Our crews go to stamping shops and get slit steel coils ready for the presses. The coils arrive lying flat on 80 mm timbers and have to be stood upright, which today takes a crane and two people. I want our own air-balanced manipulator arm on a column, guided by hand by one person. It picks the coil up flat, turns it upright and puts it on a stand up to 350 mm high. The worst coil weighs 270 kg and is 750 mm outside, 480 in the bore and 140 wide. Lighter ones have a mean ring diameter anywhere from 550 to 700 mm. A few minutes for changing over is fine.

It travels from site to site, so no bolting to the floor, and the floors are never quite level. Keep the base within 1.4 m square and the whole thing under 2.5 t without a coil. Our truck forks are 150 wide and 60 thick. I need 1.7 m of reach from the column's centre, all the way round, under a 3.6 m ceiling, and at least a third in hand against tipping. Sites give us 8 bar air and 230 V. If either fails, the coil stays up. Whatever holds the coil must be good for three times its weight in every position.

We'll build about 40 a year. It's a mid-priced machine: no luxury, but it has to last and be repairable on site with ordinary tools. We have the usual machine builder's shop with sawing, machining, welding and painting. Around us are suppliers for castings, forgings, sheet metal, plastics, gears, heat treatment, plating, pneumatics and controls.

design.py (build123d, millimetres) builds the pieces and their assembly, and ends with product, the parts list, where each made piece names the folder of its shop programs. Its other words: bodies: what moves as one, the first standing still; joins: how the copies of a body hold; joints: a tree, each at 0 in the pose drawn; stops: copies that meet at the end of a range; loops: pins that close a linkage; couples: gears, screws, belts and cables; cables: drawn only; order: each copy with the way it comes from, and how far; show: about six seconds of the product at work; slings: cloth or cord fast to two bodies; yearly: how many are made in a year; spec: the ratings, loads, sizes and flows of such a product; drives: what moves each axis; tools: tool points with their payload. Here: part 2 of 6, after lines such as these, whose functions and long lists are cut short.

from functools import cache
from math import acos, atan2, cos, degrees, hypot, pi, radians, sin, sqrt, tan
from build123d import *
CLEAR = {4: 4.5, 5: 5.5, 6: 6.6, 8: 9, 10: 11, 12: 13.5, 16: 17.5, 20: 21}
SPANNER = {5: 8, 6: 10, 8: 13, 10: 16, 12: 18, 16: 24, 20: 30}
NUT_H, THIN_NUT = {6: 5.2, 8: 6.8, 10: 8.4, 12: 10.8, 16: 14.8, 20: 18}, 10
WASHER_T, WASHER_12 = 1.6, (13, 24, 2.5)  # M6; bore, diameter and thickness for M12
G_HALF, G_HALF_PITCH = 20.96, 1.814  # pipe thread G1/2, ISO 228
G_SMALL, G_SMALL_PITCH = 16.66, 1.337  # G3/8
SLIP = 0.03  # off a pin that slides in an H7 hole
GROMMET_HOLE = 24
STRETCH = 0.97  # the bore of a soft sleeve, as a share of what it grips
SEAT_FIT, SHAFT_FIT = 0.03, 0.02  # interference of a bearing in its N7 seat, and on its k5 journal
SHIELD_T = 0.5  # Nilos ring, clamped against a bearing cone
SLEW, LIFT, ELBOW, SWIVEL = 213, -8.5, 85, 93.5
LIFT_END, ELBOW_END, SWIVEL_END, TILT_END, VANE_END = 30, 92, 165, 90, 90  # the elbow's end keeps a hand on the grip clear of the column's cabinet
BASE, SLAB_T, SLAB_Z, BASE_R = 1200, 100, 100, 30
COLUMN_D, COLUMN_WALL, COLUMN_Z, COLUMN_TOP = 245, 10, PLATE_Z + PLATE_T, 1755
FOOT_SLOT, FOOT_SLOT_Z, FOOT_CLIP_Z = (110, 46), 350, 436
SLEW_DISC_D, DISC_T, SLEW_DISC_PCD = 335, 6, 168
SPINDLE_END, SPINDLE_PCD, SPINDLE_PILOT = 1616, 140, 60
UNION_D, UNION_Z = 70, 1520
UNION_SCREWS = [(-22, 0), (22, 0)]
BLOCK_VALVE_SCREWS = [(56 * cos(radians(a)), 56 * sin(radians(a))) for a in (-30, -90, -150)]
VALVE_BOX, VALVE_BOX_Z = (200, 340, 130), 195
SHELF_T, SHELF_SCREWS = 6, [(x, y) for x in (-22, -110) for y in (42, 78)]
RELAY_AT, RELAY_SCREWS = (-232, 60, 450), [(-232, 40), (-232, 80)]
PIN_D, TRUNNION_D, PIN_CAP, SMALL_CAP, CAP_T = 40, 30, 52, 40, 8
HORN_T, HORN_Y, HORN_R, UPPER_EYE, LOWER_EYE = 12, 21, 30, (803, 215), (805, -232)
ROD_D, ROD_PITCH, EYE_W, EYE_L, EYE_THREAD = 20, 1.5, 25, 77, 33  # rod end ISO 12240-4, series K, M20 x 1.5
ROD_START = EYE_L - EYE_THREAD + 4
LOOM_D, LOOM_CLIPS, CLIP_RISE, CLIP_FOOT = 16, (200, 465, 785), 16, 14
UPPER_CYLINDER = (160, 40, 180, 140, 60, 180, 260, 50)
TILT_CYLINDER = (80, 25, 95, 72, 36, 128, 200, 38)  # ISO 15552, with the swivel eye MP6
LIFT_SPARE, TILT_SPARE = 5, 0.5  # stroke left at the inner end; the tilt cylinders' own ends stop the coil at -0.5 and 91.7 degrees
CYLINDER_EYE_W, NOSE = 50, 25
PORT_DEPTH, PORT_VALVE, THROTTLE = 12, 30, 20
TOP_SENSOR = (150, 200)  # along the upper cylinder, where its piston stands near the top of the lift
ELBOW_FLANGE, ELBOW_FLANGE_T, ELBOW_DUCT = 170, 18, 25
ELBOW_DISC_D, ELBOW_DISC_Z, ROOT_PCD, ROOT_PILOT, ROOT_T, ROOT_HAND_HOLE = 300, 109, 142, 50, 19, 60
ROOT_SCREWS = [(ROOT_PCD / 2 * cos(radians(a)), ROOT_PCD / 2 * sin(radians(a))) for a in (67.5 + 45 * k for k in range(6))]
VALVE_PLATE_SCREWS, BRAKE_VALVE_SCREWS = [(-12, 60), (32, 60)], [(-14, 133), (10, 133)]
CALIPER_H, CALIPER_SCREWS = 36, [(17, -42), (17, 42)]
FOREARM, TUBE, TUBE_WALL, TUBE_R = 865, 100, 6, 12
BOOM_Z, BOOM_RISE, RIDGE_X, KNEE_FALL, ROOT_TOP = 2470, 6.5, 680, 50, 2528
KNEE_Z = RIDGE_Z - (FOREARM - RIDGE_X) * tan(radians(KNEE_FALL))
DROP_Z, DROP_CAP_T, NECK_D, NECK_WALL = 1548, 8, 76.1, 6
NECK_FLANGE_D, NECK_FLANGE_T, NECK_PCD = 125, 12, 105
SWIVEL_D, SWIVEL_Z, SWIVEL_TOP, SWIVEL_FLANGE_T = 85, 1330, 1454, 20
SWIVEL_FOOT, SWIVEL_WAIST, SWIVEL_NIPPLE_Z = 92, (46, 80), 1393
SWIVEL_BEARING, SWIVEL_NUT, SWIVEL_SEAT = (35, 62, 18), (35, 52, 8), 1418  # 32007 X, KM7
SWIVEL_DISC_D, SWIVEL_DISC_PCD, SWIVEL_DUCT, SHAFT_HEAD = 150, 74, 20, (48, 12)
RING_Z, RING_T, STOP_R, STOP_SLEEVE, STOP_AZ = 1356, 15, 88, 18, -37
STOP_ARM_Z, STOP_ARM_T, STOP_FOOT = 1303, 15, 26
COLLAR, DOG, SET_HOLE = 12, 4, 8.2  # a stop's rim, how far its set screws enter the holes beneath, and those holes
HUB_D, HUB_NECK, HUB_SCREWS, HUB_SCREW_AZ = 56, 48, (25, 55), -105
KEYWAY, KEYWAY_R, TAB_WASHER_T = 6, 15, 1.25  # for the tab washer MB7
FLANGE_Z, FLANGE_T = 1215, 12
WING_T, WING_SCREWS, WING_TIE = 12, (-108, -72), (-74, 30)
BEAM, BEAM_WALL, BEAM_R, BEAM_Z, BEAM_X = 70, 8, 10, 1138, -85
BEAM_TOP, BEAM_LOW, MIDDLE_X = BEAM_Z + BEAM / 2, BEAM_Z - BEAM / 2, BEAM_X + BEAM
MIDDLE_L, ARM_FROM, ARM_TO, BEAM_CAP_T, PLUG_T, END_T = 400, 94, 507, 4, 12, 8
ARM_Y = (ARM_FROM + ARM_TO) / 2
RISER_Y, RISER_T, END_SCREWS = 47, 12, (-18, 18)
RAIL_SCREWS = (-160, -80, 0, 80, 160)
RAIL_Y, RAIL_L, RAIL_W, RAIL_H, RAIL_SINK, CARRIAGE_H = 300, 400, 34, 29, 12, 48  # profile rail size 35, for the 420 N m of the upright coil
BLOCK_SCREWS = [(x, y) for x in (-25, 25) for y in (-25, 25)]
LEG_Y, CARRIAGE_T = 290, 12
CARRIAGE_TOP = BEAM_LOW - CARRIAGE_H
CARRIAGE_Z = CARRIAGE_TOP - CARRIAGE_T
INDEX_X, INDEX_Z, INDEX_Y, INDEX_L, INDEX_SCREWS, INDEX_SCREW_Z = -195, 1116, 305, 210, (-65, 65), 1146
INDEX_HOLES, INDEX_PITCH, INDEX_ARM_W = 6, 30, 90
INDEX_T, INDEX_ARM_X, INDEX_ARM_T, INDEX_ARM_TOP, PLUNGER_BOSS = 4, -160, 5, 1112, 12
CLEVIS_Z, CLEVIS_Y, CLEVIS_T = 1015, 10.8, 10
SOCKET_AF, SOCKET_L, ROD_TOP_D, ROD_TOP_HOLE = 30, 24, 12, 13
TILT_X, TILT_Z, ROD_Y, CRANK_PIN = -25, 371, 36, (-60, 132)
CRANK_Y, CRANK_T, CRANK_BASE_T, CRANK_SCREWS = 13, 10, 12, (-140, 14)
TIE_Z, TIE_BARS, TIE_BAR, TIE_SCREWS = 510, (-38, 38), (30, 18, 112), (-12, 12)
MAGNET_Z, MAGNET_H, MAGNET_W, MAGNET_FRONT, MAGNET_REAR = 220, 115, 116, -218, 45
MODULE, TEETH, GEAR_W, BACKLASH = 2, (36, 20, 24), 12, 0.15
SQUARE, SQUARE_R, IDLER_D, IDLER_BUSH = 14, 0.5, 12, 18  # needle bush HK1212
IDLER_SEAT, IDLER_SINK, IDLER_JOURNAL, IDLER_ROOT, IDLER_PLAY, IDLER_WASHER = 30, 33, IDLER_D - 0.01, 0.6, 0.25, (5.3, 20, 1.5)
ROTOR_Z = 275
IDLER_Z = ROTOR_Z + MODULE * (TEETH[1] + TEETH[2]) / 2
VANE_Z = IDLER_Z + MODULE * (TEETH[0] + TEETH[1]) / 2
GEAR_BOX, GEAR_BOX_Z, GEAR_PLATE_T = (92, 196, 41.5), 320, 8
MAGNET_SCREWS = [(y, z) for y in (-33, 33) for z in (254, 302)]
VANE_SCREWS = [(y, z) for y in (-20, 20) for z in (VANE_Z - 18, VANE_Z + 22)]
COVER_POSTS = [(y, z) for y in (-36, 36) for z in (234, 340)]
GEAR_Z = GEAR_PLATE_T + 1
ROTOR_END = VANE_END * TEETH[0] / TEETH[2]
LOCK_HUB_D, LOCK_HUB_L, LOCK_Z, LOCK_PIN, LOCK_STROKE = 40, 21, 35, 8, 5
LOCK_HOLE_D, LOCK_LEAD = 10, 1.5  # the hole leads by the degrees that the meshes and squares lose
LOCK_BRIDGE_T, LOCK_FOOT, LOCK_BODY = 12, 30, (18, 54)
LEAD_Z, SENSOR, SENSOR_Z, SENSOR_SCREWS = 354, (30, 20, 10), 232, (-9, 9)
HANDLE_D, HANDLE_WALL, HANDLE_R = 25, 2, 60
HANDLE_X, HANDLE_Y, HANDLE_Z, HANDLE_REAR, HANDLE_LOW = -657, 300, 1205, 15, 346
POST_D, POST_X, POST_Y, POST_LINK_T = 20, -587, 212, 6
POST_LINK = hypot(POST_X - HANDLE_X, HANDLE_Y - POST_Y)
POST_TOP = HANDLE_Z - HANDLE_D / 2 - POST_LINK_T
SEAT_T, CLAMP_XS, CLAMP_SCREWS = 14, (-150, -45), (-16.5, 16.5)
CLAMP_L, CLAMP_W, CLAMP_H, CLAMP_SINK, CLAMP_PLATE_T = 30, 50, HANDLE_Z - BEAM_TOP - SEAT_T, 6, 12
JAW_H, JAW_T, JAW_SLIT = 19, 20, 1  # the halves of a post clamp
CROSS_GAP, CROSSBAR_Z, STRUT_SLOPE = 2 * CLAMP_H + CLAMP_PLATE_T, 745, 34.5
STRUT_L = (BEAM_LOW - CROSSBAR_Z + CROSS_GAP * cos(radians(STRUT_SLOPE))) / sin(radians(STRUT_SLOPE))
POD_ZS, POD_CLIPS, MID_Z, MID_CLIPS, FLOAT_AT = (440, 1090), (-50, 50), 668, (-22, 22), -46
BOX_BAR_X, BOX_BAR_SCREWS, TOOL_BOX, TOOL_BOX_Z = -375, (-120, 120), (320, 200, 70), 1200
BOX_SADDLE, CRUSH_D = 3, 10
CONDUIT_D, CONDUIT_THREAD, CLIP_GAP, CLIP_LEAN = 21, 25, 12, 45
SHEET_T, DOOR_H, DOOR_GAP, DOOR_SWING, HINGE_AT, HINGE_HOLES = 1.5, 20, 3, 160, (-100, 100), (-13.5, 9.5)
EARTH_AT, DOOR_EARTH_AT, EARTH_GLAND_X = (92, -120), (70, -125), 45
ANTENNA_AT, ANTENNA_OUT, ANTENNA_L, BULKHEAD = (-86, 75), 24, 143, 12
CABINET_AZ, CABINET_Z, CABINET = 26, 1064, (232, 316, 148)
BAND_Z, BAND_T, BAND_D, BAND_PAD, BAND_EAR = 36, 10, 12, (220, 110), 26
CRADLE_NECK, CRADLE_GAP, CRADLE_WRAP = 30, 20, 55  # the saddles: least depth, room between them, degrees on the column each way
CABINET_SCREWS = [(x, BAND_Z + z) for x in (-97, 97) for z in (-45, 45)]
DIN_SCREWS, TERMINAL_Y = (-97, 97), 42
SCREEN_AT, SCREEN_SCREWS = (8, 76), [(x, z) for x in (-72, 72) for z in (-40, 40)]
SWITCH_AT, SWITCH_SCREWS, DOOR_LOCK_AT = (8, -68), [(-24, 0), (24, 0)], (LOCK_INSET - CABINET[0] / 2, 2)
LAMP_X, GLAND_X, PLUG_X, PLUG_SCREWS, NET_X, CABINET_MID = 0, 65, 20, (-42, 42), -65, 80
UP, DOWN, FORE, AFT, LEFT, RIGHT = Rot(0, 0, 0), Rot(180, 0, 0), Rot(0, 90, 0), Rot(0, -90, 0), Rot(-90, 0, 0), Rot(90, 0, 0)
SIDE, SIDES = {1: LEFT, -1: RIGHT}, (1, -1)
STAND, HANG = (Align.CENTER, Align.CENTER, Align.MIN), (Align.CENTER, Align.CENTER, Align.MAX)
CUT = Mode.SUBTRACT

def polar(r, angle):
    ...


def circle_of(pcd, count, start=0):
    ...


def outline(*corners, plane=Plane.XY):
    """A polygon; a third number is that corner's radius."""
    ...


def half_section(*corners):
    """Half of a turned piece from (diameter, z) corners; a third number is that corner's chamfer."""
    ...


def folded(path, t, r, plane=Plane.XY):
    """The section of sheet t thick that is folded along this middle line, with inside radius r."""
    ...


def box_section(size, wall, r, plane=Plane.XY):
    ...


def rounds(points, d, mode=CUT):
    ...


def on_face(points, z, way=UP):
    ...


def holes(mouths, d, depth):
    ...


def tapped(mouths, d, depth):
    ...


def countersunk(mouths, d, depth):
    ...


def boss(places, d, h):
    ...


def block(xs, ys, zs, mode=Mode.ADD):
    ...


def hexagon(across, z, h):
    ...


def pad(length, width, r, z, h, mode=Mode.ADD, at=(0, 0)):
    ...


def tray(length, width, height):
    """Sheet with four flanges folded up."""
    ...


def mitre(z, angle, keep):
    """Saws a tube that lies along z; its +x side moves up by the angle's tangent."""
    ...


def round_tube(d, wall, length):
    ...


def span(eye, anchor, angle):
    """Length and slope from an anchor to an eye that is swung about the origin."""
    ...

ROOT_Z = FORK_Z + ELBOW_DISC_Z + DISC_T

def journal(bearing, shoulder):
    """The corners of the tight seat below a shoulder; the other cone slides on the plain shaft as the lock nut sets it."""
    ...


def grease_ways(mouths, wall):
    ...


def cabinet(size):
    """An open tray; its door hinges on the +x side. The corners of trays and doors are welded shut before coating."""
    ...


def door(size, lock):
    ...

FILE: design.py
def make_valve_plate():
    with BuildPart() as plate:
        with BuildSketch():
            add(outline((-25, 46, 6), (48, 46, 6), (48, 80, 6), (20, 104, 6), (20, 144, 4), (-25, 144, 4)))
            rounds(VALVE_PLATE_SCREWS, CLEAR[8])
            rounds(BRAKE_VALVE_SCREWS, 4)
        extrude(amount=5)
    return plate.part


# Forearm

BOOM_L = (RIDGE_X - TUBE / 2) / cos(radians(BOOM_RISE))
KNEE_L = (FOREARM - RIDGE_X) / cos(radians(KNEE_FALL))
RIDGE_MITRE, KNEE_MITRE = (BOOM_RISE + KNEE_FALL) / 2, (90 - KNEE_FALL) / 2
ROOT_L, NECK_L = ROOT_TOP - ROOT_Z - ROOT_T, DROP_Z - DROP_CAP_T - SWIVEL_TOP - NECK_FLANGE_T
DUCT = ROOT_Z + ROOT_T + ROOT_L / 2


def make_root_flange():
    """Welded on after the boom; its front is flush with the root tube, so that the torch reaches that seam."""
    with BuildPart() as flange:
        with BuildSketch():
            Circle(ELBOW_FLANGE / 2)
            split(bisect_by=Plane.YZ.offset(TUBE / 2), keep=Keep.BOTTOM)
            Circle(ROOT_PILOT / 2, mode=CUT)
            rounds(ROOT_SCREWS, CLEAR[12])
        extrude(amount=ROOT_T)
    return flange.part


def make_root_tube():
    with BuildPart() as tube:
        extrude(box_section(TUBE, TUBE_WALL, TUBE_R), amount=ROOT_L)
        holes([Pos(TUBE / 2, 0, ROOT_L / 2) * FORE], GROMMET_HOLE, TUBE_WALL)  # cable way
    return tube.part


def make_root_cap():
    with BuildPart() as cap:
        with BuildSketch():
            RectangleRounded(TUBE, TUBE, TUBE_R)
            Circle(ROOT_HAND_HOLE / 2, mode=CUT)  # to lead the loom round the corner
        extrude(amount=4)
    return cap.part


def forearm_tube(length, start, end):
    """Along z; +x is the inside of the arch."""
    with BuildPart() as tube:
        extrude(box_section(TUBE, TUBE_WALL, TUBE_R, Plane.XY.offset(-TUBE)), amount=length + 2 * TUBE)
        mitre(0, start, Keep.TOP)
        mitre(length, end, Keep.BOTTOM)
    return tube.part


def make_boom():
    return forearm_tube(BOOM_L, -BOOM_RISE, -RIDGE_MITRE)


def make_knee():
    return forearm_tube(KNEE_L, RIDGE_MITRE, -KNEE_MITRE)


def make_drop():
    return forearm_tube(KNEE_Z - DROP_Z, KNEE_MITRE, 0)


def make_drop_cap():
    with BuildPart() as cap:
        with BuildSketch():
            RectangleRounded(TUBE, TUBE, TUBE_R)
            Circle(20, mode=CUT)
        extrude(amount=DROP_CAP_T)
    return cap.part


def make_neck():
    return round_tube(NECK_D, NECK_WALL, NECK_L)


def make_neck_flange():
    with BuildPart() as flange:
        with BuildSketch():
            Circle(NECK_FLANGE_D / 2)
            Circle(20, mode=CUT)
            rounds(circle_of(NECK_PCD, 6, 30), CLEAR[8])
        extrude(amount=NECK_FLANGE_T)
    return flange.part


# Swivel


RING_SCREWS = [Rot(0, 0, a) * Pos(SWIVEL_FOOT / 2 + COLLAR, 0, RING_T / 2) * FORE for a in (120, 240)]
SWIVEL_NIPPLE = Rot(0, 0, 150) * Pos(SWIVEL_D / 2, 0, SWIVEL_NIPPLE_Z - SWIVEL_Z) * FORE


def make_swivel_housing():
    seat, width = SWIVEL_BEARING[1] - SEAT_FIT, SWIVEL_BEARING[2]
    top, upper = SWIVEL_TOP - SWIVEL_Z, SWIVEL_SEAT - SWIVEL_Z
    under, (low, high) = top - SWIVEL_FLANGE_T, SWIVEL_WAIST
    with BuildPart() as housing:
        revolve(half_section((seat, 0, 0.5), (SWIVEL_FOOT, 0, 1), (SWIVEL_FOOT, low), (SWIVEL_D, low), (SWIVEL_D, high), (SWIVEL_D + 3, high), (SWIVEL_D + 3, under), (NECK_FLANGE_D, under, 1),
                             (NECK_FLANGE_D, top, 1), (seat, top, 0.5), (seat, upper), (56, upper), (56, width), (seat, width)), Axis.Z)
        holes(on_face(circle_of(NECK_PCD, 6, 30), top), CLEAR[8], SWIVEL_FLANGE_T)
        tapped(on_face(circle_of(SWIVEL_DISC_PCD, 4), 0, DOWN), 5, 12)
        holes([Rot(0, 0, SWIVEL + STOP_AZ + 180) * Pos(0, 0, RING_Z - SWIVEL_Z) * place for place in RING_SCREWS], SET_HOLE, COLLAR + DOG)
        grease_ways([SWIVEL_NIPPLE], (SWIVEL_D - 56) / 2)
    return housing.part


SHAFT_END = FLANGE_Z - 13
KEYWAY_L = FLANGE_Z + FLANGE_T + HUB_SCREWS[1] + KEYWAY - SHAFT_END


def make_swivel_shaft():
    """The tool hangs on its head; M35 x 1.5 for the lock nut. The keyway holds the nut's tab washer and the hub's dog screws."""
    d, head = SWIVEL_BEARING[0], SWIVEL_SEAT + SWIVEL_BEARING[2] + SHIELD_T - SHAFT_END
    with BuildPart() as shaft:
        revolve(half_section((SWIVEL_DUCT, 0, 1), (d, 0, 1.2), *journal(SWIVEL_BEARING, head), (SHAFT_HEAD[0], head, 0.5), (SHAFT_HEAD[0], head + SHAFT_HEAD[1], 1), (SWIVEL_DUCT, head + SHAFT_HEAD[1], 1)), Axis.Z)
        with BuildSketch(Plane.YZ.offset(KEYWAY_R)):
            SlotOverall(2 * KEYWAY_L, KEYWAY, rotation=90)
        extrude(amount=d, mode=CUT)
    return shaft.part


def make_swivel_disc():
    with BuildPart() as disc:
        with BuildSketch():
            Circle(SWIVEL_DISC_D / 2)
            Circle(29, mode=CUT)
        extrude(amount=DISC_T)
        countersunk(on_face(circle_of(SWIVEL_DISC_PCD, 4), DISC_T), 5, DISC_T)
    return disc.part


def make_stop_ring():
    """Its tab ends the swivel's turn both ways."""
    half = STOP_R * sin(radians(180 - SWIVEL_END)) - STOP_SLEEVE / 2
    with BuildPart() as ring:
        with BuildSketch():
            Circle(SWIVEL_FOOT / 2 + COLLAR)
            add(outline((0, -half), (100, -half, 4), (100, half, 4), (0, half)))
            Circle(SWIVEL_FOOT / 2 + 0.15, mode=CUT)
        extrude(amount=RING_T)
        holes(RING_SCREWS, 8, COLLAR + 1)
    return ring.part


ARM_SCREWS = [Rot(0, 0, a) * Pos(HUB_NECK / 2 + COLLAR, 0, STOP_ARM_T / 2) * FORE for a in (90, 270)]


def make_stop_arm():
    with BuildPart() as arm:
        with BuildSketch():
            Circle(HUB_NECK / 2 + COLLAR)
            with Locations((STOP_R / 2, 0)):
                SlotCenterToCenter(STOP_R, 28)
            Circle(HUB_NECK / 2 + 0.15, mode=CUT)
            rounds([(STOP_R, 0)], CLEAR[10])
        extrude(amount=STOP_ARM_T)
        holes(ARM_SCREWS, 8, COLLAR + 1)
    return arm.part


def make_stop_pin():
    with BuildPart() as post:
        revolve(half_section((0, 0), (20, 0, 0.5), (20, STOP_FOOT, 2), (12, STOP_FOOT), (12, STOP_FOOT + 55, 1), (0, STOP_FOOT + 55)), Axis.Z)
        tapped([DOWN], 10, 17)
    return post.part


# Tool beam

HUB_Z, HUB_BORE = FLANGE_Z + FLANGE_T, SWIVEL_BEARING[0] + SLIP
WING_TOP = SWIVEL_Z - DISC_T / 2 - CALIPER_H / 2
WING_SCREW_X, WING_GAP = -SWIVEL_DISC_D / 2 - CALIPER_SCREWS[0][0], 2 * CALIPER_SCREWS[1][1] - WING_T
WING_FEET = [(x, y) for _, y in CALIPER_SCREWS for x in WING_SCREWS]


def make_tool_hub():
    bore, step, top = HUB_BORE, STOP_ARM_Z - HUB_Z, SWIVEL_Z - SHIELD_T - HUB_Z
    with BuildPart() as hub:
        revolve(half_section((bore, 0, 0.5), (HUB_D, 0, 1), (HUB_D, step, 0.5), (HUB_NECK, step), (HUB_NECK, top, 0.5), (bore, top, 0.5)), Axis.Z)
        holes([Pos(HUB_D / 2, 0, z) * FORE for z in HUB_SCREWS], 8, 13)
        holes([Rot(0, 0, STOP_AZ - HUB_SCREW_AZ) * Pos(0, 0, step) * place for place in ARM_SCREWS], SET_HOLE, COLLAR + DOG)
    return hub.part


def make_tool_flange():
    with BuildPart() as flange:
        with BuildSketch():
            add(outline((-124, -66, 10), (62, -66, 10), (62, 66, 10), (-124, 66, 10)))
            Circle(SWIVEL_BEARING[0] / 2 + 0.5, mode=CUT)
            rounds(WING_FEET, CLEAR[6])
        extrude(amount=FLANGE_T)
    return flange.part


def make_riser():
    with BuildPart() as riser:
        extrude(outline((MIDDLE_X - 27, 0), (MIDDLE_X + 27, 0), (50, FLANGE_Z - BEAM_TOP), (-58, FLANGE_Z - BEAM_TOP)), amount=RISER_T)
    return riser.part


def make_caliper_wing():
    top = WING_TOP - HUB_Z
    with BuildPart() as wing:
        extrude(outline((-120, 0), (-60, 0), (-44, top, 2), (-56, top, 2), (-68, top - 30, 4), (-80, top, 2), (-150, top, 4)), amount=WING_T)
        tapped([Pos(x, 0, WING_T / 2) * RIGHT for x in WING_SCREWS], 6, 15)
        tapped([Pos(WING_SCREW_X, top, WING_T / 2) * LEFT], 6, 16)
        holes(on_face([WING_TIE], WING_T), CLEAR[6], WING_T)
    return wing.part


def make_beam_middle():
    with BuildPart() as tube:
        extrude(box_section(BEAM, BEAM_WALL, BEAM_R, Plane.XZ), amount=MIDDLE_L / 2, both=True)
        holes([Pos(-MIDDLE_X, 0, BEAM / 2)], GROMMET_HOLE, BEAM_R)  # cable way
    return tube.part


def beam_arm(hand):
    with BuildPart() as tube:
        extrude(box_section(BEAM, BEAM_WALL, BEAM_R, Plane.XZ), amount=(ARM_TO - ARM_FROM) / 2, both=True)
        holes([Pos(0, hand * (RAIL_Y - ARM_Y + y), -BEAM / 2) * DOWN for y in RAIL_SCREWS], 8, BEAM_WALL)
        holes([Pos(-BEAM / 2, hand * (INDEX_Y - ARM_Y + y), INDEX_SCREW_Z - BEAM_Z) * AFT for y in INDEX_SCREWS], 8, BEAM_WALL)
    return tube.part


def make_left_beam_arm():
    return beam_arm(1)


def make_right_beam_arm():
    return beam_arm(-1)


def make_beam_cap():
    with BuildPart() as cap:
        with BuildSketch():
            RectangleRounded(BEAM, BEAM, BEAM_R)
        extrude(amount=BEAM_CAP_T)
    return cap.part


def make_cable_cap():
    with BuildPart() as cap:
        add(make_beam_cap())
        holes([Pos(0, 0, BEAM_CAP_T)], GROMMET_HOLE, BEAM_CAP_T)
    return cap.part


def make_beam_plug():
    with BuildPart() as plug:
        with BuildSketch():
            RectangleRounded(BEAM - 2 * BEAM_WALL - 0.2, BEAM - 2 * BEAM_WALL - 0.2, BEAM_R - BEAM_WALL)
            rounds([(0, z) for z in END_SCREWS], 8)
        extrude(amount=PLUG_T)
    return plug.part


def tongued_plate():
    """Its tongue keeps the carriage on the rail."""
    half = [(BEAM / 2, BEAM / 2, 4), (BEAM / 2, -BEAM / 2, 3), (24, -BEAM / 2 - 4, 3), (24, -BEAM / 2 - 30, 4)]
    extrude(outline(*half, *[(-x, y, r) for x, y, r in half[::-1]]), amount=END_T)


def make_end_plate():
    with BuildPart() as plate:
        tongued_plate()
        holes(on_face([(0, z) for z in END_SCREWS], END_T), CLEAR[8], END_T)
    return plate.part


def make_stop_cap():
    """Closes a beam arm's inner end."""
    with BuildPart() as cap:
        tongued_plate()
    return cap.part


def make_clamp_seat():
    with BuildPart() as seat:
        with BuildSketch():
            add(outline(*[(x, y, 5) for x, y in ((CLAMP_XS[0] - 22, -30), (CLAMP_XS[1] + 22, -30), (CLAMP_XS[1] + 22, 30), (CLAMP_XS[0] - 22, 30))]))
            rounds([(x, y) for x in CLAMP_XS for y in CLAMP_SCREWS], 6)
        extrude(amount=SEAT_T)
    return seat.part


def make_index_angle():
    """One hole for each coil size."""
    face, t = BEAM_X - BEAM / 2, INDEX_T
    with BuildPart() as angle:
        extrude(folded([(INDEX_X - 16, t / 2), (face - t / 2, t / 2), (face - t / 2, 44)], t, t, Plane.XZ), amount=INDEX_L / 2, both=True)
        holes(on_face([(INDEX_X, (k - (INDEX_HOLES - 1) / 2) * INDEX_PITCH) for k in range(INDEX_HOLES)], t), 8.3, t)
        holes([Pos(face - t, y, INDEX_SCREW_Z - INDEX_Z) * AFT for y in INDEX_SCREWS], CLEAR[8], t)
    return angle.part


# Legs


def make_carriage_plate():
    with BuildPart() as plate:
        with BuildSketch():
            add(outline((INDEX_ARM_X - 10, -60, 6), (TILT_X + 25, -60, 6), (TILT_X + 25, 60, 6), (INDEX_ARM_X - 10, 60, 6)))
            rounds([(BEAM_X + x, y) for x, y in BLOCK_SCREWS], CLEAR[8])
            rounds([(TILT_X, s * ROD_Y) for s in SIDES], ROD_TOP_HOLE)
        extrude(amount=CARRIAGE_T)
    return plate.part


def make_index_arm():
    top = INDEX_ARM_TOP - CARRIAGE_TOP
    with BuildPart() as arm:
        extrude(folded([(INDEX_ARM_X, 0), (INDEX_ARM_X, top - INDEX_ARM_T / 2), (INDEX_X - 15, top - INDEX_ARM_T / 2)], INDEX_ARM_T, INDEX_ARM_T, Plane.XZ), amount=INDEX_ARM_W / 2, both=True)
        holes([Pos(INDEX_X, 0, top)], 12.5, INDEX_ARM_T)
    return arm.part


def make_index_gusset():
    x, top, corner = INDEX_ARM_X - INDEX_ARM_T / 2, INDEX_ARM_TOP - CARRIAGE_TOP - INDEX_ARM_T, INDEX_ARM_T + 1
    with BuildPart() as gusset_plate:
        extrude(outline((x, 4), (x, top - corner), (x - corner, top), (INDEX_X - 10, top), (INDEX_X - 10, top - 5, 3), (x - 5, 4, 3)), amount=INDEX_ARM_T)
    return gusset_plate.part


def make_plunger_boss():
    """M12 x 1.5 for the index plunger."""
    with BuildPart() as piece:
        revolve(half_section((12, 0), (20, 0, 0.5), (20, PLUNGER_BOSS, 0.5), (12, PLUNGER_BOSS)), Axis.Z)
    return piece.part


def make_clevis_lug():
    with BuildPart() as lug:
        with BuildSketch():
            Circle(18)
            Rectangle(36, CARRIAGE_Z - CLEVIS_Z, align=(Align.CENTER, Align.MIN))
            Circle(8, mode=CUT)
        extrude(amount=CLEVIS_T)
    return lug.part


LEG_ROD_Z = TILT_Z + ROD_START
LEG_SHOULDER, LEG_TOP, LEG_THREAD = CARRIAGE_Z - LEG_ROD_Z, CARRIAGE_T + 20, 48


def make_leg_rod():
    """M20 x 1.5 into the rod end, M12 above the carriage, whose nut's 35 kN (85 N m) press the shoulder on the plate with 215 MPa.
    The cylinder's side thrust bends only the plain shank, in the socket: 100 MPa."""
    seat, mouth, top = ROD_D - SLIP, LEG_SHOULDER - SOCKET_L, LEG_SHOULDER + LEG_TOP
    with BuildPart() as rod:
        revolve(half_section((0, 0), (ROD_D, 0, 1.5), (ROD_D, mouth - 3), (seat, mouth - 1), (seat, LEG_SHOULDER, 0.3), (ROD_TOP_D, LEG_SHOULDER), (ROD_TOP_D, top, 1.5), (0, top)), Axis.Z)
    return rod.part


def make_rod_socket():
    """Welded under the carriage plate, and then reamed."""
    with BuildPart() as socket:
        hexagon(SOCKET_AF, 0, SOCKET_L)
        holes([DOWN], ROD_D, SOCKET_L)
    return socket.part


def make_tie_bar():
    depth, height, length = TIE_BAR
    with BuildPart() as bar:
        Box(depth, length, height)
        holes(on_face([(0, s * ROD_Y) for s in SIDES], height / 2), ROD_D + 0.2, height)
        holes([Pos(0, s * length / 2, 0) * SIDE[s] for s in SIDES], 6, 12)
        tapped([Pos(-depth / 2, y, 0) * AFT for y in TIE_SCREWS], 6, 14)
    return bar.part


def make_tie_plate():
    with BuildPart() as plate:
        with BuildSketch():
            RectangleRounded(TIE_BAR[2], 2 * TIE_BARS[1] + TIE_BAR[1], 3)
        extrude(amount=6)
        countersunk(on_face([(y, z) for y in TIE_SCREWS for z in TIE_BARS], 6), 6, 6)
    return plate.part


CRANK_Z = MAGNET_Z + MAGNET_H + CRANK_BASE_T


def make_crank_cheek():
    """The origin is the tilt axis."""
    low, (x, z) = CRANK_Z - TILT_Z, CRANK_PIN
    with BuildPart() as cheek:
        with BuildSketch():
            add(outline((24, low), (24, 22, 20), (-26, 26, 18), (x + 21, z + 23, 22), (x - 23, z + 23, 22), (x - 32, 0, 15), (x - 44, low)))
            rounds([(0, 0), CRANK_PIN], ROD_D)
        extrude(amount=CRANK_T)
    return cheek.part


def make_crank_base():
    with BuildPart() as base:
        with BuildSketch():
            add(outline(*[(x, y, 6) for x, y in ((CRANK_SCREWS[0] - 15, -26), (CRANK_SCREWS[1] + 15, -26), (CRANK_SCREWS[1] + 15, 26), (CRANK_SCREWS[0] - 15, 26))]))
            rounds([(x, 0) for x in CRANK_SCREWS], CLEAR[12])
        extrude(amount=CRANK_BASE_T)
    return base.part


def make_gear_plate():
    """Joins the vane actuator to the magnet; y from the floor. The lock's loom leaves by the inboard notch."""
    with BuildPart() as plate:
        with BuildSketch():
            with Locations((0, GEAR_BOX_Z)):
                RectangleRounded(*GEAR_BOX[:2], 3)
            with Locations(*[(s * GEAR_BOX[0] / 2, LEAD_Z) for s in SIDES]):
                SlotOverall(20, 9, mode=CUT)
            rounds([(0, ROTOR_Z), (0, VANE_Z)], 24)
            rounds([(0, IDLER_Z)], IDLER_SEAT)
            rounds(COVER_POSTS, 5)
            rounds([(x, SENSOR_Z + 3) for x in SENSOR_SCREWS], 4)
            rounds(MAGNET_SCREWS[1::2], CLEAR[6])
        extrude(amount=GEAR_PLATE_T)
        countersunk(on_face(MAGNET_SCREWS[::2] + VANE_SCREWS, GEAR_PLATE_T), 6, GEAR_PLATE_T)
        with Locations((0, IDLER_Z)):
            Cone(IDLER_SINK / 2, IDLER_SEAT / 2, (IDLER_SINK - IDLER_SEAT) / 2, align=STAND, mode=CUT)
    return plate.part


IDLER_HEAD, IDLER_SHOULDER, IDLER_TOP = IDLER_SINK - 0.6, GEAR_Z - IDLER_PLAY, GEAR_Z + GEAR_W + IDLER_PLAY


def make_idler_pin():
    """Its wide foot is pressed into the gear plate from behind, and the magnet shuts its head in. Both meshes, 2.9 kN, bend the journal with 110 MPa."""
    seat, neck = IDLER_SEAT + SEAT_FIT, IDLER_JOURNAL
    with BuildPart() as piece:
        revolve(half_section((0, 0), (IDLER_HEAD, 0), (seat, (IDLER_HEAD - seat) / 2), (seat, IDLER_SHOULDER, 0.5), (neck, IDLER_SHOULDER), (neck, IDLER_TOP, 0.5), (0, IDLER_TOP)), Axis.Z)
        fillet(piece.edges().sort_by_distance((0, 0, IDLER_SHOULDER)).filter_by(GeomType.CIRCLE)[0], IDLER_ROOT)
        tapped([Pos(0, 0, IDLER_TOP)], 5, 8)
    return piece.part


def make_gear_cover():
    with BuildPart() as cover:
        tray(*GEAR_BOX)
        holes(on_face([(y, z - GEAR_BOX_Z) for y, z in COVER_POSTS], SHEET_T), CLEAR[5], SHEET_T)
        block((-SENSOR[0] / 2 - 1, SENSOR[0] / 2 + 1), (-GEAR_BOX[1] / 2, SHEET_T - GEAR_BOX[1] / 2), (GEAR_BOX[2] - SENSOR[2] - 1, GEAR_BOX[2]), CUT)
    return cover.part


def spur_gear(teeth, square):
    """Involute teeth, 20 degrees, one of them on +x; a square bore for the drive, or a round one for a needle bush."""
    pitch = MODULE * teeth / 2
    base, root, tip = pitch * cos(radians(20)), pitch - 1.25 * MODULE, pitch + MODULE
    involute = lambda r: tan(a := acos(min(base / r, 1))) - a
    half = lambda r: degrees((pi * MODULE / 2 - BACKLASH) / (2 * pitch) + involute(pitch) - involute(r))
    radii = (root, pitch - 0.4 * MODULE, pitch + 0.3 * MODULE, tip)
    with BuildPart() as gear:
        with BuildSketch():
            with BuildLine():
                for k in range(teeth):
                    mid, step = 360 * k / teeth, 360 / teeth
                    rise, fall = ([polar(r, mid + hand * half(r)) for r in radii] for hand in (-1, 1))
                    Spline(*rise)
                    Line(rise[-1], fall[-1])
                    Spline(*fall)
                    Line(fall[0], polar(root, mid + step - half(root)))
            make_face()
            RectangleRounded(SQUARE, SQUARE, SQUARE_R, mode=CUT) if square else Circle((IDLER_BUSH - SHAFT_FIT) / 2, mode=CUT)
        extrude(amount=GEAR_W, dir=(0, 0, 1))
    return gear.part


def make_vane_gear():
    return spur_gear(TEETH[0], True)


def make_idler_gear():
    return spur_gear(TEETH[1], False)


def make_rotor_gear():
    return spur_gear(TEETH[2], True)


LOCK_HOLE = Rot(0, 0, 90 - ROTOR_END + LOCK_LEAD) * Pos(LOCK_HUB_D / 2, 0, LOCK_Z - GEAR_Z - GEAR_W) * FORE


def make_lock_hub():
    """Sits on the rotor's square. The lock pin rides on its rim, and drops into the hole when the magnet is on, anywhere from 131 to 136 degrees."""
    with BuildPart() as hub:
        revolve(half_section((0, 0), (LOCK_HUB_D, 0, 0.5), (LOCK_HUB_D, LOCK_HUB_L, 0.5), (0, LOCK_HUB_L)), Axis.Z)
        pad(SQUARE, SQUARE, SQUARE_R, 0, LOCK_HUB_L, CUT)
        holes([LOCK_HOLE], LOCK_HOLE_D, LOCK_STROKE + 0.7)
    return hub.part


def make_lock_bridge():
    """Spans the gears, on the upper two magnet screws; M16 x 1.5 for the lock."""
    screw, arch = MAGNET_SCREWS[-1][0], GEAR_Z + GEAR_W + 2
    half = [(screw - 15, arch, 4), (screw - 8, arch - 5, 4), (screw - 8, GEAR_PLATE_T), (screw + 8, GEAR_PLATE_T), (screw + 8, LOCK_FOOT, 1), (screw - 7, LOCK_FOOT, 1), (screw - 7, 2 * LOCK_Z - arch, 8)]
    with BuildPart() as bridge:
        with BuildSketch():
            add(outline(*half, *[(-x, *rest) for x, *rest in half[::-1]]))
            rounds([(0, LOCK_Z)], 16)
        extrude(amount=LOCK_BRIDGE_T)
        holes([Pos(s * screw, LOCK_FOOT, LOCK_BRIDGE_T / 2) * LEFT for s in SIDES], CLEAR[6], LOCK_FOOT)
    return bridge.part


# Handle frame

HANDLE_REACH, HANDLE_DROP = HANDLE_REAR - HANDLE_X, HANDLE_Z - HANDLE_LOW
POD_HOLES = [z + dz for z in POD_ZS for dz in POD_CLIPS] + [MID_Z + dz for dz in MID_CLIPS]
CROSSBAR_L, BOX_BAR_L, STRUT_PAST = 2 * POST_Y + 8, 2 * (HANDLE_Y - CLAMP_H - CLAMP_PLATE_T), 36


def make_handle_tube():
    with BuildPart() as tube:
        with BuildLine():
            FilletPolyline((0, 0, 0), (-HANDLE_REACH, 0, 0), (-HANDLE_REACH, 0, -HANDLE_DROP), radius=HANDLE_R)
        with BuildSketch(Plane.YZ):
            Circle(HANDLE_D / 2)
            Circle(HANDLE_D / 2 - HANDLE_WALL, mode=CUT)
        sweep()
    return tube.part


def make_pod_post():
    with BuildPart() as post:
        Cylinder(POST_D / 2, POST_TOP - HANDLE_LOW, align=STAND)
        tapped([DOWN], 6, 16)
        holes([Pos(POST_D / 2, 0, z - HANDLE_LOW) * FORE for z in POD_HOLES], CLEAR[5], POST_D)
    return post.part


def make_post_link():
    with BuildPart() as link:
        with BuildSketch():
            with Locations((POST_LINK / 2, 0)):
                SlotCenterToCenter(POST_LINK, 28)
            rounds([(0, 0), (POST_LINK, 0)], CLEAR[6])
        extrude(amount=POST_LINK_T)
    return link.part


def make_crossbar():
    return round_tube(HANDLE_D, HANDLE_WALL, CROSSBAR_L)


def make_box_bar():
    with BuildPart() as bar:
        add(round_tube(HANDLE_D, HANDLE_WALL, BOX_BAR_L))
        holes([Pos(HANDLE_D / 2, 0, BOX_BAR_L / 2 + y) * FORE for y in BOX_BAR_SCREWS], CRUSH_D + 0.2, HANDLE_D)
    return bar.part


def make_strut():
    """z = 0 where it crosses the crossbar."""
    with BuildPart() as strut:
        with Locations((0, 0, -STRUT_PAST)):
            add(round_tube(HANDLE_D, HANDLE_WALL, STRUT_L + 2 * STRUT_PAST))
        mitre(STRUT_L, 90 - STRUT_SLOPE, Keep.BOTTOM)
    return strut.part


def make_bar_plate():
    """Welded on each end of the box bar; it carries a pair of clamp shells."""
    with BuildPart() as plate:
        with BuildSketch():
            RectangleRounded(CLAMP_L + 4, CLAMP_W + 4, 3)
            rounds([(0, y) for y in CLAMP_SCREWS], 6)
        extrude(amount=CLAMP_PLATE_T)
    return plate.part


def make_cross_plate():
    """Carries the strut's clamp shells on one face and the crossbar's on the other."""
    with BuildPart() as plate:
        with BuildSketch():
            RectangleRounded(CLAMP_W, CLAMP_W, 3)
            rounds(circle_of(2 * CLAMP_SCREWS[1], 4), 6)
        extrude(amount=CLAMP_PLATE_T)
    return plate.part


JAW_SCREW = Pos(-JAW_H, CLAMP_SCREWS[1], JAW_T / 2) * AFT


def make_post_clamp():
    """One of two like halves, which two screws draw onto a pod post; the front one is welded to the crossbar."""
    with BuildPart() as jaw:
        with BuildSketch():
            add(outline((-JAW_SLIT / 2, -CLAMP_W / 2), (-JAW_SLIT / 2, CLAMP_W / 2), (-JAW_H, CLAMP_W / 2, 3), (-JAW_H, -CLAMP_W / 2, 3)))
            Circle(POST_D / 2, mode=CUT)
        extrude(amount=JAW_T)
        holes([JAW_SCREW], CLEAR[6], JAW_H)
        tapped([Pos(-JAW_SLIT / 2, CLAMP_SCREWS[0], JAW_T / 2) * FORE], 6, 12.5)
    return jaw.part


# Control cabinet

BAND_X = (COLUMN_D + BAND_D) / 2


def make_cabinet_saddle():
    """Cut to the column. Two of them, welded on edge behind the bar, bear the U-bolt's 17 kN a leg (40 N m)."""
    centre, end = COLUMN_D / 2 + CRADLE_NECK, BAND_X + BAND_EAR
    x, y = polar(COLUMN_D / 2, CRADLE_WRAP - 90)
    half = [(end, 0), (end, CRADLE_NECK / 2, 5), (x + 12, centre + y, 5)]
    with BuildPart() as saddle:
        with BuildSketch():
            add(outline(*half, *[(-x, *rest) for x, *rest in half[::-1]]))
            rounds([(0, centre)], COLUMN_D)
        extrude(amount=BAND_T)
    return saddle.part

def make_cabinet_bar():
    quarter = [(BAND_PAD[0] / 2, BAND_PAD[1] / 2, 6), (BAND_PAD[0] / 2, BAND_EAR, 8), (BAND_X + BAND_EAR, BAND_EAR, 5)]
    half = quarter + [(x, -y, r) for x, y, r in quarter[::-1]]
    with BuildPart() as bar:
        with BuildSketch():
            add(outline(*[(s * x, BAND_Z + s * y, r) for s in SIDES for x, y, r in half]))
            rounds([(s * BAND_X, BAND_Z) for s in SIDES], CLEAR[12])
            rounds(CABINET_SCREWS + [(x, BAND_Z) for x in DIN_SCREWS], 6)
        extrude(amount=BAND_T)
    return bar.part


BULKHEADS = [Pos(EARTH_GLAND_X, EARTH_AT[1], 0) * DOWN, Pos(CABINET[0] / 2, *ANTENNA_AT) * FORE]  # the column's earth wire, and the antenna


def make_control_cabinet():
    roof, floor = (lambda xs, s=s: [Pos(x, s * CABINET[1] / 2, CABINET_MID) * SIDE[s] for x in xs] for s in SIDES)
    with BuildPart() as box:
        cabinet(CABINET)
        holes(on_face(CABINET_SCREWS + [(x, BAND_Z) for x in DIN_SCREWS], SHEET_T), CLEAR[6], SHEET_T)
        holes(roof([LAMP_X, GLAND_X]) + floor([NET_X]), 20.5, SHEET_T)
        holes(floor([PLUG_X]), 36, SHEET_T)
        holes(BULKHEADS, BULKHEAD + 0.5, SHEET_T)
        holes(floor([PLUG_X + x for x in PLUG_SCREWS]), CLEAR[4], SHEET_T)
    return box.part


def make_control_door():
    """Seen from inside, so y points down."""
    inside = lambda at, points: on_face([(at[0] + x, -at[1] - z) for x, z in points], SHEET_T)
    with BuildPart() as lid:
        door(CABINET, (DOOR_LOCK_AT[0], -DOOR_LOCK_AT[1]))
        pad(128, 102, 2, 0, SHEET_T, CUT, (SCREEN_AT[0], -SCREEN_AT[1]))
        holes(inside(SCREEN_AT, SCREEN_SCREWS) + inside(SWITCH_AT, SWITCH_SCREWS), CLEAR[4], SHEET_T)
        holes(inside(SWITCH_AT, [(0, 0)]), 30.5, SHEET_T)
    return lid.part


# Standard parts


def shank(d, length):
    revolve(half_section((0, 0), (0, -length), (d, -length, 0.6), (d, 0)), Axis.Z)


def key_socket(across, top, depth):
    with BuildSketch(Plane.XY.offset(top)) as sketch:
        RegularPolygon(across / 2, 6, major_radius=False)
    extrude(sketch.sketch, amount=-depth, mode=CUT)


@cache
def socket_screw(d, length):
    head, key = {4: (7, 3), 5: (8.5, 4), 6: (10, 5), 8: (13, 6), 10: (16, 8), 12: (18, 10), 16: (24, 14)}[d]
    with BuildPart() as screw:
        shank(d, length)
        revolve(half_section((0, 0), (head, 0), (head, d, d / 12), (0, d)), Axis.Z)
        key_socket(key, d, 0.55 * d)
    return screw.part


@cache
def button_screw(d, length):
    head, height, key = {4: (7.6, 2.2, 2.5), 5: (9.5, 2.75, 3), 6: (10.5, 3.3, 4), 8: (14, 4.4, 5), 10: (17.5, 5.5, 6)}[d]
    with BuildPart() as screw:
        shank(d, length)
        revolve(half_section((0, 0), (head, 0), (head, 0.15 * height), (0.85 * head, 0.55 * height), (0.5 * head, height), (0, height)), Axis.Z)
        key_socket(key, height, 0.6 * height)
    return screw.part


@cache
def flat_screw(d, length):
    with BuildPart() as screw:
        revolve(half_section((0, 0), (0, -length), (d, -length, 0.6), (d, -0.62 * d), (2.24 * d, 0)), Axis.Z)
        key_socket({5: 3, 6: 4, 8: 5, 10: 6}[d], 0, 0.4 * d)
    return screw.part


@cache
def hex_bolt(d, length):
    with BuildPart() as bolt:
        shank(d, length)
        hexagon(SPANNER[d], 0, {6: 4, 8: 5.3, 10: 6.4, 12: 7.5, 16: 10}[d])
    return bolt.part


@cache
def set_screw(d, length):
    with BuildPart() as screw:
        shank(d, length)
        key_socket(d / 2, 0, 0.4 * d)
    return screw.part


def dog_screw():
    """ISO 4028 M8 x 12."""
    with BuildPart() as screw:
        revolve(half_section((0, 0), (0, -12), (5.5, -12, 0.3), (5.5, -8), (8, -7), (8, 0)), Axis.Z)
        key_socket(4, 0, 3)
    return screw.part


@cache
def tapping_screw():
    with BuildPart() as screw:
        shank(4.2, 9.5)
        revolve(half_section((0, 0), (8, 0), (8, 3, 1.2), (0, 3)), Axis.Z)
    return screw.part


@cache
def nut(d, height=None):
    with BuildPart() as piece:
        hexagon(SPANNER[d], 0, height or NUT_H[d])
        holes([Pos(0, 0, height or NUT_H[d])], d, height or NUT_H[d])
    return piece.part


@cache
def nylon_nut(d):
    with BuildPart() as piece:
        add(nut(d))
        revolve(half_section((d, NUT_H[d]), (0.94 * SPANNER[d], NUT_H[d]), (0.94 * SPANNER[d], NUT_H[d] + 0.3 * d, 0.1 * d), (d, NUT_H[d] + 0.3 * d)), Axis.Z)
    return piece.part


@cache
def washer(bore, d, t):
    return round_tube(d, (d - bore) / 2, t)


@cache
def plain_rod(d, length):
    with BuildPart() as rod:
        shank(d, length)
    return rod.part


@cache
def standoff(d, length, stud=0):
    with BuildPart() as post:
        hexagon(SPANNER[d], 0, length)
        holes([Pos(0, 0, length)], d, 14)
        shank(d, stud) if stud else holes([DOWN], d, 14)
    return post.part


BOLT_END = {16: 19, 20: 25}


@cache
def shoulder_bolt(d, grip):
    """A ground shank, and an end that is 4 mm thinner for the nut."""
    end = -grip - BOLT_END[d]
    with BuildPart() as bolt:
        revolve(half_section((0, 0), (0, end), (d - 4, end, 1), (d - 4, -grip), (d - SLIP, -grip, 0.5), (d - SLIP, 0)), Axis.Z)
        hexagon(SPANNER[d], 0, 9)
    return bolt.part


@cache
def bearing_ring(size, outer, taper=True):
    """The inner ring with its rollers, or the outer ring; a taper bearing's cone is large at the top."""
    bore, d, width = size
    low, high = (bore + (d - bore) * f for f in ((0.38, 0.62) if taper else (0.46, 0.46)))
    with BuildPart() as ring:
        revolve(half_section((low + 0.06, 0), (d, 0, 0.6), (d, width, 0.6), (high + 0.06, width)) if outer else half_section((bore, 0, 0.6), (low, 0), (high, width), (bore, width, 0.6)), Axis.Z)
    return ring.part


@cache
def shaft_seal(size):
    bore, d, width = size
    with BuildPart() as seal:
        revolve(half_section((d + 0.3, 0), (d + 0.3, width), (bore + 2, width), (bore - 1, 3), (bore - 1, 2), (bore + 5, 2), (bore + 5, width - 2), (d - 4, width - 2), (d - 4, 0)), Axis.Z)
    return seal.part


@cache
def shield_ring(size):
    """A Nilos ring; z = 0 on the cone, and its lip runs on the cup."""
    bore, d, _ = size
    hub, rim, t = bore + 0.6 * (d - bore), bore + 0.8 * (d - bore), SHIELD_T
    with BuildPart() as ring:
        revolve(half_section((bore + 0.2, 0), (hub, 0), (hub + 1.5, t), (rim - 1, t), (rim - 1, 0.05), (rim, 0.05), (rim, 2 * t), (hub + 1.5, 2 * t), (hub, t), (bore + 0.2, t)), Axis.Z)
    return ring.part


@cache
def grease_nipple():
    """DIN 71412 A, M6."""
    with BuildPart() as nipple:
        shank(6, 5.5)
        hexagon(7, 0, 3)
        revolve(half_section((0, 3), (5, 3), (5, 5), (6.5, 6.5), (6.5, 7.5), (4, 9.5), (0, 9.5)), Axis.Z)
    return nipple.part


def nut_screw(size, radius):
    """On the axis of the radial screw that locks an adjusting nut."""
    return Rot(0, 0, -135) * Pos(radius, 0, size[2] / 2 + 1) * FORE


def lock_nut(size, adjusts=False):
    bore, d, width = size
    with BuildPart() as ring:
        revolve(half_section((bore, 0), (d - 6, 0), (d, 3), (d, width), (bore, width)), Axis.Z)
        with PolarLocations(d / 2, 4):
            Box(6, d / 11, 2 * width, mode=CUT)
        if adjusts:
            holes([nut_screw(size, d / 2)], 6, (d - bore) / 2 + 1)
    return ring.part


def tab_washer():
    """MB7; z = 0 on the tool flange. Its tongue lies in the keyway, and one tab is bent into a slot of the nut."""
    slot = SWIVEL_NUT[1] / 2 - 2.8
    with BuildPart() as ring:
        with BuildSketch():
            Circle(22)
            with PolarLocations(24, 12, 360 / 13, 360 * 12 / 13):
                Rectangle(9, 4.4)
            Circle(SWIVEL_NUT[0] / 2 + 0.1, mode=CUT)
        extrude(amount=TAB_WASHER_T)
        block((KEYWAY_R + 0.2, 20), (0.1 - KEYWAY / 2, KEYWAY / 2 - 0.1), (0, TAB_WASHER_T))
        block((20, slot), (-2.2, 2.2), (0, TAB_WASHER_T))
        block((slot, slot + TAB_WASHER_T), (-2.2, 2.2), (0, 7))
    return ring.part


@cache
def rod_end():
    """The eye's axis is y, the shank points up."""
    with BuildPart() as eye:
        Cylinder(25, 18, rotation=(90, 0, 0))
        Cylinder(13, EYE_W, rotation=(90, 0, 0))
        revolve(half_section((0, 17), (17, 17), (27.5, 36), (27.5, EYE_L - 11), (33, EYE_L - 10), (33, EYE_L), (0, EYE_L)), Axis.Z)
        holes([Pos(0, 0, EYE_L)], ROD_D, EYE_THREAD)
        holes([Pos(0, EYE_W / 2, 0) * LEFT], ROD_D, EYE_W)
        with Locations(*ends(Location(), EYE_W / 2)):
            Cone(ROD_D / 2, ROD_D / 2 + 1, 1, align=HANG, mode=CUT)
    return eye.part


GLAND_THREAD, GLAND_H = 15, 22


@cache
def gland(bore, d=20):
    with BuildPart() as fitting:
        shank(d, GLAND_THREAD)
        hexagon(1.2 * d, 0, 6)
        revolve(half_section((0, 6), (1.2 * d, 6), (1.2 * d, GLAND_H, 4), (0, GLAND_H)), Axis.Z)
        holes([Pos(0, 0, GLAND_H)], bore, GLAND_H + GLAND_THREAD)
    return fitting.part


def conduit_nut():
    with BuildPart() as piece:
        hexagon(30, 0, 6)
        holes([DOWN], CONDUIT_THREAD, 6)
    return piece.part


@cache
def tube_plug():
    bore = HANDLE_D - 2 * HANDLE_WALL
    ribs = [corner for z in (-12, -8, -4) for corner in ((bore - 2, z), (bore / STRETCH, z + 2), (bore - 2, z + 2))]
    with BuildPart() as plug:
        revolve(half_section((0, -12), *ribs, (bore - 2, 0), (HANDLE_D, 0), (HANDLE_D, 4, 2), (0, 4)), Axis.Z)
    return plug.part


@cache
def grommet():
    with BuildPart() as ring:
        revolve(half_section((18, -4), (GROMMET_HOLE / STRETCH, -4, 1), (GROMMET_HOLE / STRETCH, 0), (30, 0), (30, 2.5, 1), (18, 2.5)), Axis.Z)
    return ring.part


def slot_grommet():
    """Lines a foot slot and covers both its edges; the origin is on the column's axis."""
    r, lip, squeeze = COLUMN_D / 2, 2.5, 0.4
    with BuildPart() as lining:
        for grow, inside in ((squeeze, r - COLUMN_WALL - lip), (2 * lip, r)):
            with BuildPart():
                with BuildSketch(Plane.YZ):
                    SlotOverall(*(size + 2 * grow for size in FOOT_SLOT), rotation=90)
                    SlotOverall(*(size - 2 * lip for size in FOOT_SLOT), rotation=90, mode=CUT)
                extrude(amount=COLUMN_D)
                Cylinder(r + lip, COLUMN_D, rotation=(0, 0, 180), mode=Mode.INTERSECT)
                Cylinder(inside, COLUMN_D, rotation=(0, 0, 180), mode=CUT)
    return lining.part


def hand_plug():
    grip = ROOT_HAND_HOLE + 0.6
    with BuildPart() as plug:
        revolve(half_section((0, 0), (grip - 4, 0), (grip - 4, -8), (grip, -8, 1), (grip, 0), (grip + 6, 0), (grip + 6, 2, 1), (0, 2)), Axis.Z)
    return plug.part


@cache
def hose_clip(d):
    """z = 0 on what it is screwed to; the hose runs along x, and the screw stands beside the ring."""
    with BuildPart() as clip:
        block((-6, CLIP_FOOT + 6), (-6, 6), (0, 2))
        block((-6, 6), (-4, 4), (0, CLIP_RISE))
        boss([Pos(-6, 0, CLIP_RISE) * FORE], d + 4, 12)
        holes([Pos(6, 0, CLIP_RISE) * FORE], d, 12)
        holes([Pos(CLIP_FOOT, 0, 2)], CLEAR[5], 2)
    return clip.part


def clip_reach(tube, conduit):
    return (tube + conduit) / 2 + CLIP_GAP


@cache
def conduit_clip(tube, conduit):
    """Grips a tube along z, and carries a conduit beside it at +x."""
    reach = clip_reach(tube, conduit)
    with BuildPart() as clip:
        with BuildSketch():
            Circle(tube / 2 + 2)
            Rectangle(reach, 12, align=(Align.MIN, Align.CENTER))
            with Locations((reach, 0)):
                RectangleRounded(conduit + 5, conduit + 5, 6)
            Circle(tube / 2, mode=CUT)
            rounds([(reach, 0)], conduit)
        extrude(amount=10, both=True)
    return clip.part


@cache
def tube_insert(d):
    with BuildPart() as insert:
        revolve(half_section((6, 0), (d - 2 * HANDLE_WALL, 0), (d - 2 * HANDLE_WALL, 16, 1), (6, 16)), Axis.Z)
    return insert.part


# Bought units, by their outer shape and fixings


INLET_L, INLET_AF, COUPLING_L = 80, 24, 58


def levelling_foot():
    with BuildPart() as foot:
        revolve(half_section((0, 0), (54, 0), (54, 5), (24, 14), (16, 14), (16, SLAB_Z + 40, 1), (0, SLAB_Z + 40)), Axis.Z)
        hexagon(19, 14, 9)
    return foot.part


def air_inlet():
    """A plug in its coupling, along z between the shop's hose and the column's; it lies on the foot plate."""
    with BuildPart() as inlet:
        revolve(half_section((10, 0), (18, 0, 1), (18, 26), (22, 26, 1), (22, 56, 1), (18, 56), (18, INLET_L, 1), (10, INLET_L)), Axis.Z)
        hexagon(INLET_AF, 30, 20)
        holes([DOWN], 10, INLET_L)
    return inlet.part


def loom_coupling():
    """Parts the arm loom in the neck, so that the tool can come off."""
    with BuildPart() as coupling:
        revolve(half_section((0, 0), (22, 0, 1), (22, 12), (34, 14, 1), (34, 28), (31, 28), (31, 30), (34, 30), (34, 44, 1), (22, 46), (22, COUPLING_L, 1), (0, COUPLING_L)), Axis.Z)
    return coupling.part


def parked_pin():
    with BuildPart() as piece:
        revolve(half_section((0, -20), (10, -20, 1), (10, 0), (16, 0), (16, 4), (10, 6), (10, 12), (14, 14), (14, 18, 1), (0, 18)), Axis.Z)
    return piece.part


UNION_H = SPINDLE_END - UNION_Z


def union_body():
    with BuildPart() as body:
        revolve(half_section((0, 0), (UNION_D, 0, 1), (UNION_D, UNION_H - 14, 1), (40.1, UNION_H - 14), (40.1, 20), (0, 20)), Axis.Z)
        holes(on_face(UNION_SCREWS, 0, DOWN), 6, 12)
        boss([Pos(0, UNION_D / 2 - 2, z) * LEFT for z in (22, 60)], 18, 8)
    return body.part


def union_rotor():
    with BuildPart() as rotor:
        revolve(half_section((0, 20.5), (40, 20.5), (40, UNION_H - 12), (33, UNION_H - 12), (33, UNION_H + 18, 1), (0, UNION_H + 18)), Axis.Z)
        hexagon(46, UNION_H - 12, 12)
    return rotor.part


def caliper():
    """Its jaw reaches over the disc toward -x, with half a millimetre to each pad."""
    with BuildPart() as brake:
        pad(54, 62, 6, -CALIPER_H / 2, CALIPER_H, at=(-1, 0))
        pad(18, 102, 8, -CALIPER_H / 2, CALIPER_H, at=(CALIPER_SCREWS[0][0], 0))
        block((-30, 3), (-40, 40), (-7, 7), CUT)
        boss([Pos(-14, 0, s * (DISC_T / 2 + 0.5)) * way for s, way in ((1, UP), (-1, DOWN))], 24, 4)
        boss([Pos(-2, 0, CALIPER_H / 2)], 50, 34)
        boss([Pos(-2, 0, CALIPER_H / 2 + 34)], 54, 6)
        boss([Pos(20, 0, CALIPER_H / 2 + 22) * FORE], 10, 10)
        holes(on_face(CALIPER_SCREWS, CALIPER_H / 2), CLEAR[6], CALIPER_H)
    return brake.part


def ports(size):
    """The mouths of a cylinder's rear and front port, on its -x side."""
    bore, _, square, _, start, length, stroke, cap = size
    return [Pos(-square / 2 if size == TILT_CYLINDER else -bore / 2 - 20, 0, z) * AFT for z in (start + 0.65 * cap, start + length + stroke - 0.65 * cap)]


def cylinder_barrel(size, eye, profile=False):
    """Along z from the rear eye, whose axis is y."""
    bore, rod, square, ties, start, length, stroke, cap = size
    end = start + length + stroke
    pin_d, eye_d, eye_w = eye
    tie_d = round(bore / 10)
    corners = [(x * ties / 2, y * ties / 2) for x in SIDES for y in SIDES]
    with BuildPart() as barrel:
        Cylinder(eye_d / 2, eye_w, rotation=(90, 0, 0))
        block((-eye_d / 2, eye_d / 2), (-eye_w / 2, eye_w / 2), (0, start))
        pad(square, square, square / 7, start, cap if profile else cap / 3)
        pad(square, square, square / 7, end - (cap if profile else cap / 3), cap if profile else cap / 3)
        boss([Pos(0, 0, start)], bore + (8 if profile else 10), end - start)
        boss(on_face(corners, start), 19 if profile else tie_d, end - start)
        boss(on_face(corners, end), 1.6 * tie_d, tie_d)
        if profile:
            pad(square - 5, 30, 3, start, end - start)
            pad(30, square - 5, 3, start, end - start)
            pad(square - 2, square - 2, square / 7, start - 10, 10)  # the eye's flange, with its four screws
            boss(on_face(corners, start - 10, DOWN), 15, 4)
            holes(on_face(corners, start - 14, DOWN), 8, 4)
            with Locations(*[(x * 7, y * (square - 5) / 2, (start + end) / 2) for x in SIDES for y in SIDES]):
                Box(5, 4, end - start - 2 * cap, mode=CUT)  # sensor grooves
            cushions = [port * Pos(0, 22, 0) for port in ports(size)]
            holes(cushions, 10, 4)
            boss([screw * Pos(0, 0, -4) for screw in cushions], 6, 3)
        else:
            boss([port * DOWN for port in ports(size)], 30, 20)
        boss([Pos(0, 0, end)], rod + 22, NOSE)
        holes(ports(size), G_SMALL if profile else G_HALF, PORT_DEPTH)
        holes([Pos(0, 0, end - cap)], bore, end - start - 2 * cap)
        holes([Pos(0, 0, end - 6)], rod + 30, cap)  # cushion chamber
        holes([Pos(0, 0, end + NOSE)], rod + 0.06, cap + NOSE)
        holes([Pos(0, eye_w / 2, 0) * LEFT], pin_d, eye_w)
    return barrel.part


GAUGE_TAPS = [Pos(0, s * (PORT_VALVE / 2 + 8), 11) * SIDE[s] for s in SIDES]  # on the cylinder's side of the seat, behind a 0.8 mm orifice; the spare one is plugged
CROSS_TAP = Pos(THROTTLE - 4, 0, THROTTLE + 5)  # on the hose's side of the seat, to pilot the opposite port


def port_valve(d, size, taps):
    """A banjo in a cylinder's port, with the hose's socket along x and the pilot's on top."""
    with BuildPart() as valve:
        shank(d, PORT_DEPTH - 2)
        hexagon(0.9 * size, 0, 4)
        boss([Pos(0, 0, 4)], size, size - 4)
        hexagon(0.7 * size, size, 5)
        boss([Pos(0, 0, size / 2 + 2) * FORE], 0.7 * size, size)
        boss([tap * DOWN for tap in taps], 7, 10)
    return valve.part


def top_sensor():
    """Lies on the far side of the upper cylinder, and feels its piston."""
    r = UPPER_CYLINDER[0] / 2 + 5
    with BuildPart() as sensor:
        block((-8, 8), (2 - r, -10 - r), TOP_SENSOR)
        holes([DOWN], 2 * r, TOP_SENSOR[1])
    return sensor.part


def piston_rod(size, eye, shortest):
    """z = 0 at the rod's eye; shortest is the distance between the pins when it is in."""
    bore, rod, _, _, start, length, _, cap = size
    pin_d, eye_d, eye_w = eye
    back, neck = start + cap + (TILT_SPARE if size == TILT_CYLINDER else LIFT_SPARE) - shortest, 1.1 * eye_d
    front = back + length - 2 * cap
    with BuildPart() as piston:
        revolve(half_section((0, back), (bore - 0.1, back, 1), (bore - 0.1, front, 1), (rod, front), (rod, -neck + 10), (eye_w - 2, -eye_d / 2 - 4), (eye_w - 8, -eye_d / 3), (0, -eye_d / 3)), Axis.Z)
        Cylinder(eye_d / 2, eye_w - 6, rotation=(90, 0, 0))
        Cylinder(pin_d / 2 + 5, eye_w, rotation=(90, 0, 0))
        if size == TILT_CYLINDER:
            boss([Pos(0, 0, -88)], 52, 4)
            hexagon(30, -84, 9)
        holes([Pos(0, eye_w / 2, 0) * LEFT], pin_d, eye_w)
    return piston.part


LIFT_EYE, LIFT_ROD_EYE = (TRUNNION_D, 62, CYLINDER_EYE_W), (TRUNNION_D, 58, 2 * HORN_Y - 0.6)
TILT_EYE, TILT_ROD_EYE = (16, 36, 2 * CLEVIS_Y - 0.6), (ROD_D, 50, EYE_W)


def bellows(size, linkage):
    """Coated fabric, with a cuff stretched over the cylinder's nose and one over the rod."""
    rod, start, end = size[1], sum(size[4:7]) + NOSE + 1, span(*linkage, LIFT)[0] - 1.3 * LIFT_ROD_EYE[1]
    folds, cuff = 27, 12
    inner = [(rod + 22, start - cuff), *[(rod + (2 if k % 2 else 22), start + (end - start) * k / folds) for k in range(folds)], (rod, end), (rod, end + cuff)]
    with BuildPart() as boot:
        revolve(half_section(*inner, *[(d + 3, z) for d, z in inner[::-1]]), Axis.Z)
    return boot.part


def valve_can(d, length, ears):
    """A diaphragm housing with a lobed cover."""
    boss([Pos(0, 0, 0)], d, length)
    with BuildSketch(Plane.XY.offset(length - 9)) as cover:
        Circle(d / 2 + 4)
        rounds(circle_of(d + 12, ears, 0 if ears == 6 else 45), 16, Mode.ADD)
    extrude(cover.sketch, amount=9)
    holes([Pos(0, 0, length)], d - 18, 2)


def blocking_valve():
    with BuildPart() as valve:
        with BuildSketch():
            Circle(51)
            rounds(BLOCK_VALVE_SCREWS, 20, Mode.ADD)
            rounds(BLOCK_VALVE_SCREWS, CLEAR[6])
        extrude(amount=8)
        valve_can(92, 78, 6)
        boss([Pos(42, s * 10, 26) * FORE for s in SIDES], 10, 14)
    return valve.part


RELAY_FOOT = RELAY_AT[2] - VALVE_BOX_Z - VALVE_BOX[1] / 2 - WASHER_T - SHELF_T
RELAY_OUTLET, SPEED_OUTLET, SPEED_L = Pos(0, 13 - RELAY_FOOT, 6) * DOWN, Pos(-26, 0, 72) * AFT, 94
